**Background**

An optical chain wants a low-priced pair of round, full-rim metal eyeglasses for adults who wear them all day. Its opticians fit prescription lenses in the shop and adjust each pair to the wearer. The maker is a small-metalwork shop. It can neither mould nor gold-plate titanium, and its wire benders take only plain round or flat wire.

**Goals**

- One size for heads 140 to 155 mm wide, with the tops of the ears about 110 mm behind the front. Grip on each side of the head: under 1 N.
- Pupils 60 to 70 mm apart lie within 8 mm of the lens centres. The lenses tilt 4 to 10 degrees toward the cheeks.
- The support on the nose can be reset with pliers. It also settles by itself to noses that differ by 8 degrees either way seen from the front, and 4 degrees seen from above.
- Gold colour and a slender look: rims at most 1.5 mm wide from the front, away from joints, with a small ornament at each outer corner.
- Temples stay at whatever angle they are left.
- Mass at most 25 g with demonstration lenses.
- Cost at most 15 euros ex works, with demonstration lenses.

**Constraints**

- 20,000 pairs a year.
- ISO 12870, including 5 N on one lens with the other held.
- 1.5 N sideways at the ear leaves a set of at most 0.5 degrees.
- Opticians change lenses with a spectacle screwdriver, without heat. Their edging machines cut the usual 120 degree V bevel.
- Folded, the glasses fit a case of 150 x 60 x 30 mm inside.
- Sweat and skin contact. From -10 to 40 °C the lenses stay in and do not become loose.

The designer's answer:

**What the face and the optician ask**

Two loads govern. With one lens held and 5 N on the centre of the other, the far end of the bridge sees 5 N x 46 mm = 230 N·mm. A pull of 1.5 N at the ear, 100 mm behind the hinge, puts 150 N·mm on the hinge. The weight on the nose is small beside these.

**Design decisions**

1. **Lens size and spacing.** The lenses are 52 mm wide and about 20 mm apart, with centres 72 mm apart. Pupils 60 to 70 mm apart then lie 1 to 6 mm from the centres. Lenses of 46 mm would centre better, but they bring each hinge 6 mm inward. On a 155 mm head each temple already spreads 14 mm; 20 mm would bring the grip to about 1 N, the limit.

2. **Steel, not titanium.** Titanium would save about 6 g, but this shop can neither mould nor plate it. Stainless 316 serves for the small pieces and 301 spring wire for rims, bridge and temples. The cost target points the same way, and the mass limit leaves room for it.

3. **A split rim.** A closed hoop would have to stretch by the groove's depth to pass the lens: 0.48/26 = 1.8 %, far beyond what spring steel gives back. So each rim is split and drawn shut by a screw through two blocks.
   - Behind the end piece, the 5.4 mm of stacked blocks would not hide behind a face 3.2 mm high, and the temple's load would cross the lock. The split therefore sits on the nose side, 4.8 mm below the lens centre. The upper arc from bridge to end piece stays whole.
   - The blocks butt before the wire does, which keeps a 0.02 mm gap. A V key between them lines up the groove.

4. **Rim section.** The wire is 1.0 mm wide and 2.0 mm deep. A 120 degree groove 0.5 mm deep opens to 1.73 mm, so a shallower wire would soon lose its lips. The benders take no grooved wire, so the groove is cut after winding.

5. **Lens grip without glue.** The lens is edged 0.03 mm over its groove in radius, to +/- 0.02. Its 130 mm dome gives a little as the blocks close. The slightly three-lobed outline stops it turning.

6. **Bridge.** The flat wire is 1.9 mm high and 2.6 mm deep, with the larger size against fore-and-aft bending: 230/(1.9 x 2.6²/6) = 107 MPa, or about 120 MPa with the edges rounded to 0.5 mm. Each end laps 0.8 mm thick over the front of its rim. The lap alone would see at least 230/(1.9 x 0.8²/6) = 1,130 MPa, so the weld must also close the 0.05 mm seam between the bridge's step and the rim's side.

7. **Temples that are their own springs.** A sprung hinge adds pieces and cost. A 1.2 mm wire gives 1.5 x 84³/(3 x 190,000 x 0.102) = 15 mm at the ear by itself, and the front gives more.
   - Its stress at the socket is 1.5 x 84/0.170 = 740 MPa. A 1.0 mm wire would reach 1,280 MPa, above the 1,000 MPa I allow.
   - Only cold-worked wire carries this, so no heat may reach that point. Each end sits in a socket 5.5 mm deep, which takes the bending, and is welded through a window 4.8 mm in.

8. **Friction hinge.** A tongue turns between two knuckles on nylon washers, because steel on steel would gall. Eye and washers stack to 1.30 mm in a 1.31 mm slot, and the screw pinches the fork.
   - With an estimated 20 N on the washers, friction is 2 x 20 x 0.2 x 1 mm = 8 N·mm, against under 2 N·mm from the temple's weight.
   - The open stop lies at most 1.95 mm from the axis, so the pivot carries at least 150/1.95 = 77 N. The tongue's eye bears on the screw's plain 1.47 mm shank, not on its thread.

9. **End pieces.** Each carries the hinge axis 7.5 mm behind the rim's front face, and a ridged point over the lens as the ornament. The lens slopes 11.5 degrees at its edge, so the back of the point is relieved at 14 degrees.

10. **Nose pads on soft arms.** Fixed pads would need bending for every small difference. Here each pad hangs loosely on a screw in a box, and rocks 10 degrees about the screw and 5 across it. The arm is soft 1.1 mm wire, so it keeps the shape that pliers give it.

**Making 20,000 pairs**

- Rims: flat wire wound to shape; a dovetail cutter takes one groove flank from each side.
- Bridge: flat wire bent with gentle radii, ends milled.
- Temples and pad arms: round wire bent; the arm gets a flat where it lies on the rim.
- Blocks, end pieces, tongues, paddles, boxes and pads: metal injection moulded, then drilled and tapped where needed. At 40,000 of most pieces a year, moulding beats milling each one. Only the end pieces need a mould for each hand.
- End pieces: slots broached after moulding, because 0.01 mm of play is beyond a sintered face.
- Lenses: acrylic, edged from one moulded 55 mm blank for both eyes.
- Bought: M1.4, M1.2 and M1.0 spectacle screws, and nylon washers.

**Order of assembly: all heat first**

1. Screw each pair of blocks face to face and weld it across the split, with the rim drawn shut round a gauge lens.
2. Laser weld the rims to the bridge, then the end pieces. Brazing would soften the spring wire. Short seams along the rim, within each joined piece, leave the free wire hard.
3. Weld boxes to arms, and arms to rims.
4. Push tongues and paddles onto the temple wires and weld through the windows.
5. Tumble, polish and gold-plate.
6. Fit the lenses and tighten the rim screws until the blocks meet.
7. Fit washers, temples and hinge screws, then the pads.
8. Set tilt, spread and friction.

**Check against the brief**

- Pupils within 8 mm: met, 6.1 mm at worst.
- Tilt: met, 6 degrees where 4 to 10 are asked.
- Ears: met; the bend lies about 113 mm behind the bridge's front face, and the wire can be bent to suit.
- Grip under 1 N: to be tested; estimated 0.7 N on a 155 mm head.
- Nose support: met, 10 and 5 degrees against the 8 and 4 needed, with arms that can be bent.
- Rim width: met, about 1.1 mm from the front with the rim's sweep, and at most 1.5 allowed. Ornament and gold colour: met.
- Temples hold their angle: to be tested; the estimate has a margin of four.
- Mass: to be weighed; estimated 21 g.
- Cost: not costed; pieces, moulds, plating and labour must be added up against the 15 euros before release. Steel, shared moulds, one lens blank and plain friction hinges serve it.
- Volume: the processes are chosen for it; shop capacity is still to be confirmed.
- ISO 12870, with the 5 N load, sweat and nickel release: to be tested, the bridge welds first.
- Set at 1.5 N: to be tested; estimated under 0.2 degrees.
- Lens change: met, one screw per lens and the usual bevel.
- Case: met, about 134 x 53 x 19 mm folded, in 150 x 60 x 30 mm.
- Lenses tight to -10 °C: missed. Acrylic shrinks more than steel, so the nominal grip is gone after 0.03/(26 x 53e-6) = 22 K of cooling, near 0 °C. The smallest lens loosens near 13 °C. The play is a few hundredths in a 0.48 mm groove, so the lens stays in but may move. A tighter fit would load the rim and lens more. Even so, before release the lens must be edged 0.065 mm over its groove, since 30 K of cooling takes 30 x 26 x 53e-6 = 0.041 mm and the tolerance another 0.02 mm. The model doesn't have this change yet: its lens is still 0.03 mm over the groove. Whether the rim screw still brings the blocks together, whether rim and lens bear the pressure at 40 °C, and whether the lens is still tight at -10 °C after weeks of that pressure, has to be tested first: the sum leaves only 0.004 mm for creep and for an acrylic that shrinks more.

Other trade-offs: the ornament clears the demonstration lens by only about 0.19 mm at one corner of its root, and a much steeper lens could touch it. That stays open: the chain has yet to name the steepest lens it fits, and the relief behind the point must then be cut to clear it. The pivot's play lets an open temple overrun by about 0.5 degrees. The second temple folds onto the first, at 88.8 degrees instead of 89.9.

design.py (build123d, millimetres) builds the pieces and their assembly, and ends with product, the parts list, where each made piece names the folder of its shop programs. Its other words: bodies: what moves as one, the first standing still; order: each copy with the way it comes from, and how far; show: about six seconds of the product at work; yearly: how many are made in a year; spec: the ratings, loads, sizes and flows of such a product.

FILE: design.py
"""Round full-rim metal eyeglasses, size 52-20-140. Left and right are the wearer's: left lies at +x."""
from math import radians, sqrt, tan

from build123d import *


METAL, SPRING_WIRE, LENS_RESIN = "stainless steel 316", "stainless spring steel 301", "acrylic"

# Lens shape: three lobes joined by three flatter flanks; x toward the temple, y up
LENS_W, BETWEEN_LENSES = 52, 20.4
LOBES, LOBE_R, FLANK_R = [(3, 2.7), (-3, 2), (-0.2, -3)], 23, 30
LENS_T, LENS_CURVE, BLANK_D = 1.5, 130, 55  # plano demonstration lens, edged from a round blank
LENS_GRIP = 0.03  # over its own groove, 0.19 in circumference: the dome gives, and the rim is taut when the blocks meet
BEVEL = 120  # the standard V bevel of edged spectacle lenses, in a groove 0.5 deep
WRAP, TILT = 5, 6  # sweep of each rim and slope of the temples

# Rim wire, and its lock on the nose side: the blocks butt as the screw's seat, and leave a hairline in the wire
RIM_W, RIM_EDGE, SPLIT_DROP, SPLIT_GAP = 1, 0.25, 4.8, 0.02
BLOCK_W, BLOCK_EDGE, UPPER_L, LOWER_L = 2.1, 0.2, 3.2, 2.2
RIM_D, BLOCK_LIP, KEY_RIDGE, KEY_GROOVE = 2, 1.5, 0.38, 0.4

# Bridge: an arch that levels out at both ends
BRIDGE_H, BRIDGE_EDGE, BRIDGE_RISE = 1.9, 0.5, 6.7
ARCH_R, ARCH_ANGLE, FOOT_R, FOOT_L, SEAT_ANGLE = 24, 18, 9, 1.2, 8
BRIDGE_D, BRIDGE_LAP = 2.6, 0.8

# End piece and hinge
END_W, END_H, END_RISE, END_OUT = 7.6, 3.2, 6.3, 1.8
POINT_L, POINT_H, RIDGE_H, RIDGE_R = 3.5, 0.7, 0.85, 0.4
RIDGE_X, END_BACK = 2, 0.6  # ridge and back from the hinge axis
END_LEG, END_CORNER, END_SEAT, POINT_RELIEF = 7, 0.9, 1.1, 14
KNUCKLE_R, SHOULDER, WEB_L, WEB_ANGLE, TONGUE_T = 1.9, 2, 5.3, 14, 1.2
WASHER_D, WASHER_T, RECESS_D, RECESS_H = 2.4, 0.15, 2.5, 0.1  # each washer lies in a recess of the eye
SHANK_L, SHANK_H, SHANK_BACK, SOCKET_X = 14, 2.5, 0.7, 0.55
CHEEK_STOCK = 0.1  # left by the mould on the faces of the slot
SLOT_PLAY = 0.01  # eye and washers slide in free; the screw then draws the fork shut and sets the friction
LEAD_IN, LEAD_ANGLE = 0.4, 15  # mouth of the slot
FOLD, SECOND_FOLD = 89.9, 88.8  # one temple folds against the far rim, the second behind the first
EYE_T, SHANK_END = TONGUE_T - 2 * RECESS_H, SHOULDER + SHANK_L
SLOT_W = EYE_T + 2 * WASHER_T + SLOT_PLAY
KNUCKLE_T = (END_H - SLOT_W) / 2

# Temple wire: straight legs as (length, splay outward, slope downward), and the radii between them
TEMPLE_D = 1.2
TEMPLE_LEGS = [(9.5, 0, 0), (45, 5.5, TILT), (36, -7, TILT), (31.6, -18.7, 36.5)]  # ear bend 100 behind the screw
TEMPLE_RADII = [20, 200, 20]
# Each end is pushed into a socket, which takes the bending, and is welded only at its tip, through a window
SOCKET_L, WINDOW_AT, WINDOW_D = 5.5, 4.8, 1
# Paddle sections: distance from the neck, width, thickness
PADDLE = [(0, 1.6, 1.6), (1.5, 2.2, 1.9), (4.5, 4, 2.4), (7.5, 5.3, 2.6), (10, 5.1, 2.4),
          (12, 3.8, 1.8), (13.1, 2.3, 1.2), (13.5, 0.8, 0.4)]
NECK_EDGE = 0.15

# Nose pads; the place is that of the pad screw
PAD_X, PAD_DROP, PAD_LEAN, PAD_SPLAY = 12.3, 4.7, 24, 20
PAD_L, PAD_DISH, PAD_STAND, LUG_RISE = 14, 35, 2, 0.9
PAD_Y, PAD_W, PAD_T, PAD_EDGE = 7.5, 6, 0.9, 0.35
PAD_ROCK, PAD_WOBBLE = 10, 5  # each way, about the screw and across it
BOX_H, BOX_EDGE = 3.2, 0.4
BOX_W, BOX_MOUTH, THREAD_WALL, POCKET_H, POCKET_W, LUG_H, LUG_T = 3, 1.05, 1.15, 2.3, 1.3, 1.9, 1.1
BOX_FRONT = -POCKET_W / 2 - THREAD_WALL
ARM_D, ARM_RISE, ARM_FOOT, ARM_TOP = 1.1, 0.8, -1.9, 3
ARM_Y, ARM_SPAN, ARM_END, ARM_R, ARM_ON_BOX = 0.35, 3, 1.5, 1.5, (0.2, -0.4)
ARM_SEAT = 0.15  # depth of the flat with which the arm lies on the rim

# Spectacle screws with ISO 11381 threads: diameter, pitch, length, head diameter, head height
HINGE_SCREW = (1.4, 0.3, 3.2, 2.2, 0.6)
PIVOT = (1.47, 2.1)  # its plain shank, which carries the eye and ends short of the upper knuckle
RIM_SCREW = (1.2, 0.25, 4.5, 1.8, 0.6)
PAD_SCREW = (1, 0.25, 3, 1.6, 0.5)
DRIVE_SLOT, PLAY, SEAM_GAP = 0.3, 0.1, 0.05
HINGE_BORE, RIM_BORE, PAD_BORE = (screw[0] + PLAY for screw in (HINGE_SCREW, RIM_SCREW, PAD_SCREW))


def eye(grow=0):
    """The lens shape on the ridge of its bevel, grown all round."""
    with BuildSketch() as shape:
        with BuildLine():
            for a, b in zip(LOBES, LOBES[1:] + LOBES[:1]):
                RadiusArc(a, b, LOBE_R - FLANK_R)
        make_face()
        offset(amount=LOBE_R + grow)
    return shape.face()


def nose_side(height):
    """A place in the root of the groove beside the nose: x toward the nose, y forward, z up along the rim."""
    at, beside = eye().closest_points((-LENS_W / 2, height, 0))
    return Plane(at, beside - at, (beside - at).rotate(Axis.Z, -90)).location


# Places on the left side
EYE_Z = (LENS_W + RIM_W) / 2
EYE = Pos(BETWEEN_LENSES / 2, 0, EYE_Z) * Rot(Z=WRAP) * Pos(X=LENS_W / 2) * Rot(X=90)
SPLIT = nose_side(-SPLIT_DROP)
CLOSURE = EYE * SPLIT * Pos((BLOCK_W - RIM_W) / 2, -(BLOCK_W + RIM_D) / 2)
BRIDGE = Pos(0, (BRIDGE_D - RIM_D) / 2 - BRIDGE_LAP, EYE_Z + BRIDGE_RISE) * Rot(X=90)
SEAT = Pos(BETWEEN_LENSES / 2 + LOBE_R, LOBES[1][1] - BRIDGE_RISE) * Rot(Z=-SEAT_ANGLE) * Pos(X=RIM_W / 2 - LOBE_R - SEAM_GAP)
HINGE = Pos((EYE * Pos(LENS_W / 2 + END_OUT, END_RISE, RIM_D / 2 - END_SEAT + END_BACK)).position) * Pos(Y=END_LEG)
SOCKET = Plane((SOCKET_X, SHANK_END), (0, -1, 0), (-1, 0, 0)).location
PAD = Pos(PAD_X, PAD_Y, EYE_Z - PAD_DROP) * Rot(Y=-PAD_LEAN) * Rot(Z=-PAD_SPLAY) * Rot(X=-90)
DISH = Pos(PAD_DISH - PAD_STAND, LUG_RISE) * Rot(Z=90)
ARM = EYE * nose_side(ARM_RISE) * Pos((RIM_W + ARM_D) / 2 - ARM_SEAT, -ARM_Y)
OVER = Rot(X=180)


def opposite(place):
    """The same place on the right side, for a piece that is symmetric or mirrored about its own XZ plane."""
    plane = Plane(place)
    return Plane(*[(-v.X, v.Y, v.Z) for v in (plane.origin, plane.x_dir, plane.z_dir)]).location


def both(place, turn=Rot()):
    """Left and right place; a piece that is symmetric about its XY plane is turned over on the right."""
    return place, opposite(place) * turn


def rim_line():
    return Wire((eye().outer_wire() - SPLIT * Box(RIM_D, RIM_D, SPLIT_GAP)).edges())


def make_rim():
    # The bender takes no grooved eye wire, so the groove is cut after winding
    line, half = rim_line(), RIM_W * tan(radians(BEVEL / 2))
    inward = line.order_edges()[0].arc_center - line @ 0
    with BuildPart() as rim:
        with BuildSketch(Plane(line @ 0, inward, line % 0)):
            RectangleRounded(RIM_W, RIM_D, RIM_EDGE)
            Polygon((0, 0), (RIM_W, -half), (RIM_W, half), align=None, mode=Mode.SUBTRACT)
        sweep(path=line)
    return rim.part


def lens_blank():
    with BuildPart() as blank:
        Cylinder(BLANK_D / 2, LENS_W)
        with Locations(Pos(Z=-sqrt(LENS_CURVE**2 - LENS_W**2 / 4)) * Rot(X=90)):
            Sphere(LENS_CURVE + LENS_T / 2, mode=Mode.INTERSECT)
            Sphere(LENS_CURVE - LENS_T / 2, mode=Mode.SUBTRACT)
    return blank.part


def make_left_lens():
    shape, blank = eye(LENS_GRIP), lens_blank()
    with BuildPart() as lens:
        extrude(shape, 3 * LENS_T, taper=90 - BEVEL / 2, both=True)
        add(Pos(shape.center()) * blank, mode=Mode.INTERSECT)
    return lens.part


def make_right_lens():
    return mirror(make_left_lens(), Plane.XZ)


def closing_block(length, bore, key, key_mode):
    """A barrel behind the rim, with a lip that lies along the rim's side."""
    r = BLOCK_W / 2
    with BuildPart() as block:
        with BuildSketch() as section:
            Circle(r)
            Rectangle(BLOCK_W, r + BLOCK_LIP, align=(Align.CENTER, Align.MIN))
            with Locations((RIM_W - r, r)):
                Rectangle(RIM_W, RIM_D, align=(Align.MAX, Align.MIN), mode=Mode.SUBTRACT)
            fillet(section.vertices().filter_by(lambda v: v.Y > r / 2), BLOCK_EDGE)
        extrude(amount=length / 2, both=True)
        # A V key brings the groove's ends into line; both ends have it, so the block fits either eye
        with Locations(*[(RIM_W / 2, r + BLOCK_LIP / 2, way * length / 2) for way in (1, -1)]):
            Box(BLOCK_W - RIM_W, key, key, rotation=(45, 0, 0), mode=key_mode)
        if bore:
            Hole(bore / 2)
    return block.part


def make_upper_block(machined=True):
    return closing_block(UPPER_L, RIM_SCREW[0] if machined else None, KEY_RIDGE, Mode.ADD)


def make_lower_block():
    return closing_block(LOWER_L, RIM_BORE, KEY_GROOVE, Mode.SUBTRACT)


def bridge_line():
    with BuildLine() as line:
        arch = CenterArc((0, -ARCH_R), ARCH_R, 90 - ARCH_ANGLE, 2 * ARCH_ANGLE)
        foot = JernArc(arch @ 1, arch % 1, FOOT_R, -ARCH_ANGLE)
        end = PolarLine(foot @ 1, FOOT_L, 180)
        mirror([foot, end], about=Plane.YZ)
    return line.wire()


def make_bridge():
    line = bridge_line()
    with BuildPart() as bridge:
        with BuildSketch(Plane(line @ 0, (0, 1, 0), line % 0)):
            RectangleRounded(BRIDGE_H, BRIDGE_D, BRIDGE_EDGE)
        sweep(path=line)
        # Each end laps over the front of a rim, and ends flush with the rim's inner edge.
        with Locations(*both(SEAT)):
            Box(FOOT_L, 2 * BRIDGE_H, 2 * BRIDGE_D, align=(Align.MIN, Align.CENTER, Align.CENTER), mode=Mode.SUBTRACT)
            with Locations((0, 0, -BRIDGE_LAP)):
                Box(2 * RIM_W, 2 * BRIDGE_H, BRIDGE_D, mode=Mode.SUBTRACT)
    return bridge.part


def ridged(height, back):
    """Section of end piece and tongue: a flat back, and two facets that meet in a ridge."""
    h, eave = height / 2, RIDGE_X - RIDGE_H * height / END_H
    with BuildSketch() as section:
        Polygon((-back, -h), (eave, -h), (RIDGE_X, 0), (eave, h), (-back, h), align=None)
        fillet(section.vertices().sort_by(Axis.X)[2:], RIDGE_R)
    return section.face()


def rim_seat():
    """The room that the rim takes out of the left end piece."""
    return HINGE.inverse() * EYE * extrude(eye(RIM_W / 2), RIM_D / 2, both=True)


def fork_slot(width, reach=END_LEG):
    """The room between the knuckles; its mouth flares to lead the washers in."""
    mouth = SHOULDER - LEAD_IN
    flare = SLOT_W / 2 + (reach - mouth) * tan(radians(LEAD_ANGLE))
    with BuildPart() as slot:
        with BuildSketch(Plane.YZ):
            side = [(reach, flare), (mouth, SLOT_W / 2), (mouth - LEAD_IN, width / 2), (-SHOULDER, width / 2)]
            Polygon(*side, *[(y, -z) for y, z in reversed(side)], align=None)
        extrude(amount=END_W / 2, both=True)
    return slot.part


def make_left_end_piece(machined=True):
    """About the hinge axis: a ridged bar that runs forward, round the corner and to a point over the lens."""
    section, seat, corner = ridged(END_H, END_BACK), rim_seat(), Pos(Y=-END_LEG) * Rot(Z=WRAP)
    slot = fork_slot(SLOT_W if machined else SLOT_W - 2 * CHEEK_STOCK)
    tip, reach = RIDGE_X - END_W, RIDGE_X + END_W
    flare = (POINT_H + (END_H - POINT_H) * reach / POINT_L) / 2
    with BuildPart() as end:
        with BuildLine():
            FilletPolyline((0, SHOULDER), corner.position, (corner * Pos(X=-END_W)).position, radius=END_CORNER)
        with BuildSketch(Plane.XZ.offset(-SHOULDER)):
            add(section)
        sweep()
        with BuildSketch(Plane.XZ) as point:
            Polygon((tip, POINT_H / 2), (tip, -POINT_H / 2), (tip + reach, -flare), (tip + reach, flare), align=None)
            fillet(point.vertices().group_by(Axis.X)[0], RIDGE_R)
        extrude(amount=2 * END_LEG, both=True, mode=Mode.INTERSECT)
        # The back of the point rises clear of the lens
        with Locations(corner * Pos(-END_OUT - RIM_W / 2, END_BACK - END_SEAT) * Rot(Z=POINT_RELIEF)):
            Box(END_W, END_W, 2 * END_H, align=(Align.MAX, Align.MIN, Align.CENTER), mode=Mode.SUBTRACT)
        add(seat, mode=Mode.SUBTRACT)
        # The fork, webbed into the leg: the screw passes the lower knuckle and threads into the upper
        Box(END_W, END_W, 2 * END_H, align=(Align.MAX, Align.MIN, Align.CENTER), mode=Mode.SUBTRACT)
        with BuildSketch():
            with BuildLine():
                barrel = CenterArc((0, 0), KNUCKLE_R, 90, 90 + WEB_ANGLE)
                web = PolarLine(barrel @ 1, WEB_L, WEB_ANGLE - 90)
                Polyline(web @ 1, (0, 0), barrel @ 0)
            make_face()
        extrude(amount=END_H / 2, both=True)
        add(slot, mode=Mode.SUBTRACT)
        if machined:
            with Locations(Pos(Z=-END_H / 2) * OVER):
                CounterBoreHole(HINGE_SCREW[0] / 2, HINGE_BORE / 2, END_H / 2)
    return end.part


def make_right_end_piece(machined=True):
    return mirror(make_left_end_piece(machined), Plane.XZ)


def wire_socket():
    """The room for an end of the temple wire, along x from its mouth, with the weld window toward +z."""
    with BuildPart() as socket:
        with BuildSketch(Plane.YZ):
            Circle(TEMPLE_D / 2)
        extrude(amount=SOCKET_L)
        with BuildSketch(), Locations((WINDOW_AT, 0)):
            Circle(WINDOW_D / 2)
        extrude(amount=END_H)
    return socket.part


def make_tongue(machined=True):
    # An eye on a tapered shank, turned over for the right side
    # The open stop: its shoulder butts on both knuckles and its square nose on the slot's floor, out to the ridge
    root, end, socket = ridged(END_H, KNUCKLE_R), ridged(SHANK_H, SHANK_BACK), wire_socket()
    with BuildPart() as tongue:
        for y, section in ((SHOULDER, root), (SHANK_END, end)):
            with BuildSketch(Plane.XZ.offset(-y)):
                add(section)
        loft(ruled=True)
        with BuildSketch(Plane.XZ.offset(-SHOULDER)):
            add(root)
            Rectangle(END_W, TONGUE_T, mode=Mode.INTERSECT)
        extrude(amount=2 * SHOULDER)
        Box(END_W, END_W, END_H, align=(Align.MAX, Align.MAX, Align.CENTER), mode=Mode.SUBTRACT)
        with BuildSketch():
            Circle(KNUCKLE_R)
            split(bisect_by=Plane.YZ, keep=Keep.BOTTOM)
        extrude(amount=TONGUE_T / 2, both=True)
        if machined:
            with Locations(*[turn * Pos(Z=TONGUE_T / 2) for turn in (Rot(), OVER)]):
                CounterBoreHole(HINGE_BORE / 2, RECESS_D / 2, RECESS_H)
            add(SOCKET * socket, mode=Mode.SUBTRACT)
    return tongue.part


def round_wire(line, diameter):
    with BuildPart() as wire:
        with BuildSketch(Plane(line @ 0, z_dir=line % 0)):
            Circle(diameter / 2)
        sweep(path=line)
    return wire.part


def temple_line():
    corners = [Vector(SOCKET_X, SHANK_END - SOCKET_L + PLAY)]
    for length, splay, slope in TEMPLE_LEGS:
        corners.append(corners[-1] + Vector(0, length).rotate(Axis.X, -slope).rotate(Axis.Z, -splay))
    return FilletPolyline(corners, radius=TEMPLE_RADII).wire()


def paddle_neck():
    wire = temple_line()
    return HINGE * Plane(wire @ 1, wire % 1, (wire % 1).cross(Vector(0, 0, 1))).location * Pos(X=PLAY - SOCKET_L)


def make_left_temple():
    return round_wire(temple_line(), TEMPLE_D)


def make_right_temple():
    return mirror(make_left_temple(), Plane.XZ)


def make_paddle(machined=True):
    # Socketed on the wire, with a rounded neck, rather than swaged from it
    socket = wire_socket()
    with BuildPart() as paddle:
        for along, width, thickness in PADDLE:
            with BuildSketch(Plane.YZ.offset(along)):
                Ellipse(width / 2, thickness / 2)
        loft()
        fillet(paddle.faces().sort_by(Axis.X)[0].edges(), NECK_EDGE)
        if machined:
            add(socket, mode=Mode.SUBTRACT)
    return paddle.part


def arm_line():
    """A gooseneck: up along the rim, back, and down onto the pad box."""
    x, z = ARM_ON_BOX
    onto_box = [(ARM.inverse() * PAD * Pos(x, -BOX_H / 2 - above, z)).position for above in (ARM_END, 0)]
    return FilletPolyline((0, 0, ARM_FOOT), (0, 0, ARM_TOP), (0, -ARM_SPAN, ARM_TOP), *onto_box, radius=ARM_R).wire()


def arm_seat():
    """The room that the rim takes out of the left pad arm."""
    return Pos(ARM_SEAT - (RIM_W + ARM_D) / 2, ARM_Y) * Box(RIM_W, RIM_D, 2 * ARM_TOP + ARM_D)


def make_left_pad_arm():
    # The flat ends in a step behind the rim; it is ground rather than coined
    wire, seat = round_wire(arm_line(), ARM_D), arm_seat()
    with BuildPart() as arm:
        add(wire)
        add(seat, mode=Mode.SUBTRACT)
    return arm.part


def make_right_pad_arm():
    return mirror(make_left_pad_arm(), Plane.XZ)


def tab(height, reach):
    """Outline of box, pocket and lug: round about the pad screw, square toward the pad."""
    with BuildSketch() as shape:
        Circle(height / 2)
        split(bisect_by=Plane.YZ)
        Rectangle(reach, height, align=(Align.MAX, Align.CENTER))
    return shape.face()


def make_pad_box(machined=True):
    outside, pocket = tab(BOX_H, BOX_MOUTH), tab(POCKET_H, BOX_MOUTH)
    with BuildPart() as box:
        extrude(Pos(Z=BOX_FRONT + BOX_W / 2) * outside, BOX_W / 2, both=True)
        fillet(box.edges().filter_by(Plane.XY).sort_by(Axis.X)[2:], BOX_EDGE)
        extrude(pocket, POCKET_W / 2, both=True, mode=Mode.SUBTRACT)
        if machined:
            with Locations((0, 0, BOX_FRONT + BOX_W)):
                CounterBoreHole(PAD_SCREW[0] / 2, PAD_BORE / 2, BOX_W / 2)
    return box.part


def make_nose_pad(machined=True):
    lug = tab(LUG_H, PAD_STAND)
    with BuildPart() as pad:
        with BuildSketch(Plane.YZ), Locations((LUG_RISE, 0)):
            SlotOverall(PAD_L, PAD_W)
        extrude(amount=-2 * PAD_STAND)
        with Locations(DISH):
            Sphere(PAD_DISH + PAD_T / 2, mode=Mode.INTERSECT)
            Sphere(PAD_DISH - PAD_T / 2, mode=Mode.SUBTRACT)
        fillet(pad.faces().filter_by(GeomType.SPHERE).edges(), PAD_EDGE)
        extrude(lug, LUG_T / 2, both=True)
        if machined:
            Hole(PAD_BORE / 2)
    return pad.part


def make_screw(d, pitch, length, head_d, head_h, shank_d=0, shank_l=0):
    with BuildPart() as screw:
        with BuildSketch():
            Circle(head_d / 2)
        extrude(amount=head_h)
        fillet(screw.edges().sort_by(Axis.Z)[-1], head_h / 2)
        with BuildSketch():
            Circle(d / 2)
        extrude(amount=-length)
        chamfer(screw.edges().sort_by(Axis.Z)[0], pitch / 2)
        if shank_l:
            Cylinder(shank_d / 2, shank_l, align=(Align.CENTER, Align.CENTER, Align.MAX))
        with Locations((0, 0, head_h)):
            Box(head_d, DRIVE_SLOT, head_h, mode=Mode.SUBTRACT)
    return screw.part


def make_hinge_washer():
    with BuildPart() as washer:
        Cylinder(WASHER_D / 2, WASHER_T)
        Hole(HINGE_BORE / 2)
    return washer.part


def made(*names, material=METAL, finish="gold", **more):
    return {name: {"folder": name.lower().replace(" ", "_"), "material": material, "finish": finish, **more} for name in names}


def bought_screw(d, pitch, length, head_d, head_h, shank_d=0, shank_l=0):
    shank = f" plain shank {shank_d} x {shank_l} and" if shank_l else ""
    return {"bought": f"slotted spectacle screw M{d}x{length} with{shank} locking patch", "material": METAL, "finish": "gold",
            "threads": [{"male": True, "d": d, "pitch": pitch, "from": [0, 0, -shank_l], "to": [0, 0, -length]}]}


def put(copy, way, travel=10, **more):
    return {"put": [copy], "from": way, "travel": travel, **more}

def half(n, hand, out):
    """How one side holds, moves and goes together; out is the sign of its x."""
    rim, upper, lower, paddle, box, pad = (
        f"{name}-{n}" for name in ("Rim", "Upper block", "Lower block", "Paddle", "Pad box", "Nose pad"))
    lens, end, tongue, wire, arm = (f"{hand} {name}-1" for name in ("lens", "end piece", "tongue", "temple", "pad arm"))
    top_washer, low_washer = f"Hinge washer-{2 * n - 1}", f"Hinge washer-{2 * n}"
    at_eye, at_split, at_hinge, at_pad, at_neck = (
        Plane(both(place)[n - 1]) for place in (EYE, CLOSURE, HINGE, PAD, paddle_neck()))
    fold, rock, back, up = f"{hand} fold", f"{hand} rock", Vector(0, 1, 0), Vector(0, 0, 1)
    rocking, wobble = [-PAD_ROCK, PAD_ROCK], [-PAD_WOBBLE, PAD_WOBBLE]
    return {
        "bodies": {f"{hand} temple": [tongue, wire, paddle], f"{hand} pad": [pad]},
        # Welds are pulsed laser seams 0.4 deep under argon. On the rim they run lengthwise, within the piece that they hold,
        # so the free wire keeps its temper; on the temples they fill the windows, and are polished flush.
        # The clamp is the split rim, which its screw draws tight on the lens until the two blocks meet.
        "joins": [*([piece, rim, "weld"] for piece in ("Bridge-1", upper, lower, end, arm)), [box, arm, "weld"],
                  [wire, tongue, "weld"], [paddle, wire, "weld"], [lens, rim, "clamp"]],
        # Past its open stop a temple springs outward to grip the head, which is left out of the range
        "joints": [{"name": fold, "type": "hinge", "on": "front", "moves": f"{hand} temple", "at": at_hinge.origin,
                    "axis": up * out, "range": [0, FOLD], "holds_by": [low_washer, tongue], "lifted": True},
                   # There is no ball: the lug hangs loosely on its screw, and the nose lays the pad flat
                   {"name": rock, "type": "ball", "on": "front", "moves": f"{hand} pad", "at": at_pad.origin,
                    "axis": at_pad.z_dir * out, "range": {"tilt": wobble, "lean": wobble, "turn": rocking}, "holds_by": "load"}],
        # Only the temple that is folded first reaches the far rim; the second stops on the first
        "stops": [{"joint": fold, "at": 0, "between": [tongue, end]},
                  {"joint": fold, "at": FOLD, "between": [wire, f"Rim-{3 - n}"]},
                  *({"joint": f"{rock}.turn", "at": angle, "between": [pad, box]} for angle in rocking)],
        # The blocks go onto the rim as one lock, face to face on a jig screw, with the rim drawn shut round a gauge lens.
        "welding": [{"group": f"{hand} lock", "steps": [{"put": [upper]}, put(lower, -at_split.z_dir)]},
                    {"group": f"{hand} eye", "steps": [{"put": [rim]}, put(f"@{hand} lock", -at_eye.z_dir)]},
                    put(f"@{hand} eye", back), put(end, at_eye.z_dir),
                    {"group": f"{hand} arm", "steps": [{"put": [arm]}, put(box, -up)]}, put(f"@{hand} arm", -at_eye.z_dir),
                    {"group": f"{hand} side", "steps": [{"put": [wire]}, put(tongue, -back), put(paddle, at_neck.x_dir)]}],
        # Fitting follows plating. The lens enters the open rim with its nose edge first, and is swung forward.
        "fitting": [put(lens, at_eye.x_dir + back / 2, 20,
                        turn={"at": [out * BETWEEN_LENSES / 2, 0, 0], "axis": up * out, "angle": 15}),
                    put(f"Rim screw-{n}", -at_split.z_dir),
                    {"group": f"{hand} hinge", "steps": [{"put": [f"@{hand} side"]}, put(top_washer, up), put(low_washer, -up)]},
                    put(f"@{hand} hinge", back), put(f"Hinge screw-{n}", -up),
                    put(pad, -at_pad.x_dir, 4), put(f"Pad screw-{n}", at_pad.z_dir)],
    }


if __name__ == "__main__":
    rim, upper, lower = make_rim(), make_upper_block(), make_lower_block()
    tongue, paddle, box, pad, washer = make_tongue(), make_paddle(), make_pad_box(), make_nose_pad(), make_hinge_washer()
    hinge_screw, rim_screw, pad_screw = (make_screw(*size) for size in (HINGE_SCREW + PIVOT, RIM_SCREW, PAD_SCREW))
    cheeks = [Pos(Z=way * (EYE_T + WASHER_T) / 2) for way in (1, -1)]
    assembly = Compound(children=[
        BRIDGE * make_bridge(),  # Bridge-1
        *[place * rim for place in both(EYE, OVER)],  # Rim
        EYE * make_left_lens(),  # Left lens-1
        opposite(EYE) * make_right_lens(),  # Right lens-1
        *[place * upper for place in both(CLOSURE * Pos(Z=UPPER_L / 2), OVER)],  # Upper block
        *[place * lower for place in both(CLOSURE * Pos(Z=-LOWER_L / 2), OVER)],  # Lower block
        *[place * rim_screw for place in both(CLOSURE * Pos(Z=-LOWER_L) * OVER)],  # Rim screw
        HINGE * make_left_end_piece(),  # Left end piece-1
        opposite(HINGE) * make_right_end_piece(),  # Right end piece-1
        HINGE * tongue,  # Left tongue-1
        opposite(HINGE) * OVER * tongue,  # Right tongue-1
        *[place * cheek * washer for place in both(HINGE) for cheek in cheeks],  # Hinge washer
        *[place * hinge_screw for place in both(HINGE * Pos(Z=-END_H / 2) * OVER)],  # Hinge screw
        HINGE * make_left_temple(),  # Left temple-1
        opposite(HINGE) * make_right_temple(),  # Right temple-1
        *[place * paddle for place in both(paddle_neck())],  # Paddle
        ARM * make_left_pad_arm(),  # Left pad arm-1
        opposite(ARM) * make_right_pad_arm(),  # Right pad arm-1
        *[place * box for place in both(PAD)],  # Pad box
        *[place * pad for place in both(PAD, OVER)],  # Nose pad
        *[place * pad_screw for place in both(PAD * Pos(Z=BOX_FRONT + BOX_W))],  # Pad screw
    ])

LEFT, RIGHT = half(1, "Left", 1), half(2, "Right", -1)
product = {
    "name": "Round wire-rim eyeglasses",
    "yearly": 20000,
    "pieces": {
        **made("Rim", material=SPRING_WIRE, flexible=True),  # springs open at its split to take the lens
        **made("Bridge", "Left temple", "Right temple", material=SPRING_WIRE),
        **made("Upper block", "Lower block", "Left end piece", "Right end piece", "Paddle",
               "Left pad arm", "Right pad arm", "Pad box", "Nose pad"),
        **made("Left tongue", "Right tongue", folder="tongue"),
        **made("Left lens", "Right lens", material=LENS_RESIN, finish="clear"),
        "Hinge screw": bought_screw(*HINGE_SCREW, *PIVOT),
        "Rim screw": bought_screw(*RIM_SCREW),
        "Pad screw": bought_screw(*PAD_SCREW),
        "Hinge washer": {"bought": "nylon spectacle hinge washer M1.4", "material": "PA6", "finish": "white plastic"},
    },
    # The soft pad arms count as part of the rigid front, though an optician bends them to fit
    "bodies": {"front": ["Bridge-1"], **LEFT["bodies"], **RIGHT["bodies"]},
    **{key: LEFT[key] + RIGHT[key] for key in ("joins", "joints", "stops")},
    "order": [{"put": ["Bridge-1"]}, *LEFT["welding"], *RIGHT["welding"], *LEFT["fitting"], *RIGHT["fitting"]],
    "show": [{"move": {"Left fold": FOLD}, "seconds": 1.3}, {"move": {"Right fold": SECOND_FOLD}, "seconds": 1.3},
             {"move": {"Right fold": 0}, "seconds": 1.2}, {"move": {"Left fold": 0}, "seconds": 1.2},
             *({"move": {"Left rock.turn": angle, "Right rock.turn": angle}, "seconds": 0.4} for angle in (PAD_ROCK, -PAD_ROCK, 0))],
    # The 5 N bridge test of ISO 12870 also clamps the other lens; 1.5 N at the ear bend spreads a temple 30 to 40 mm
    "spec": {"loads": [{"on": "Left lens-1", "newtons": 5, "way": [0, -1, 0]},
                       {"joint": "Left fold", "newtons": 1.5}, {"joint": "Right fold", "newtons": 1.5}]},
}
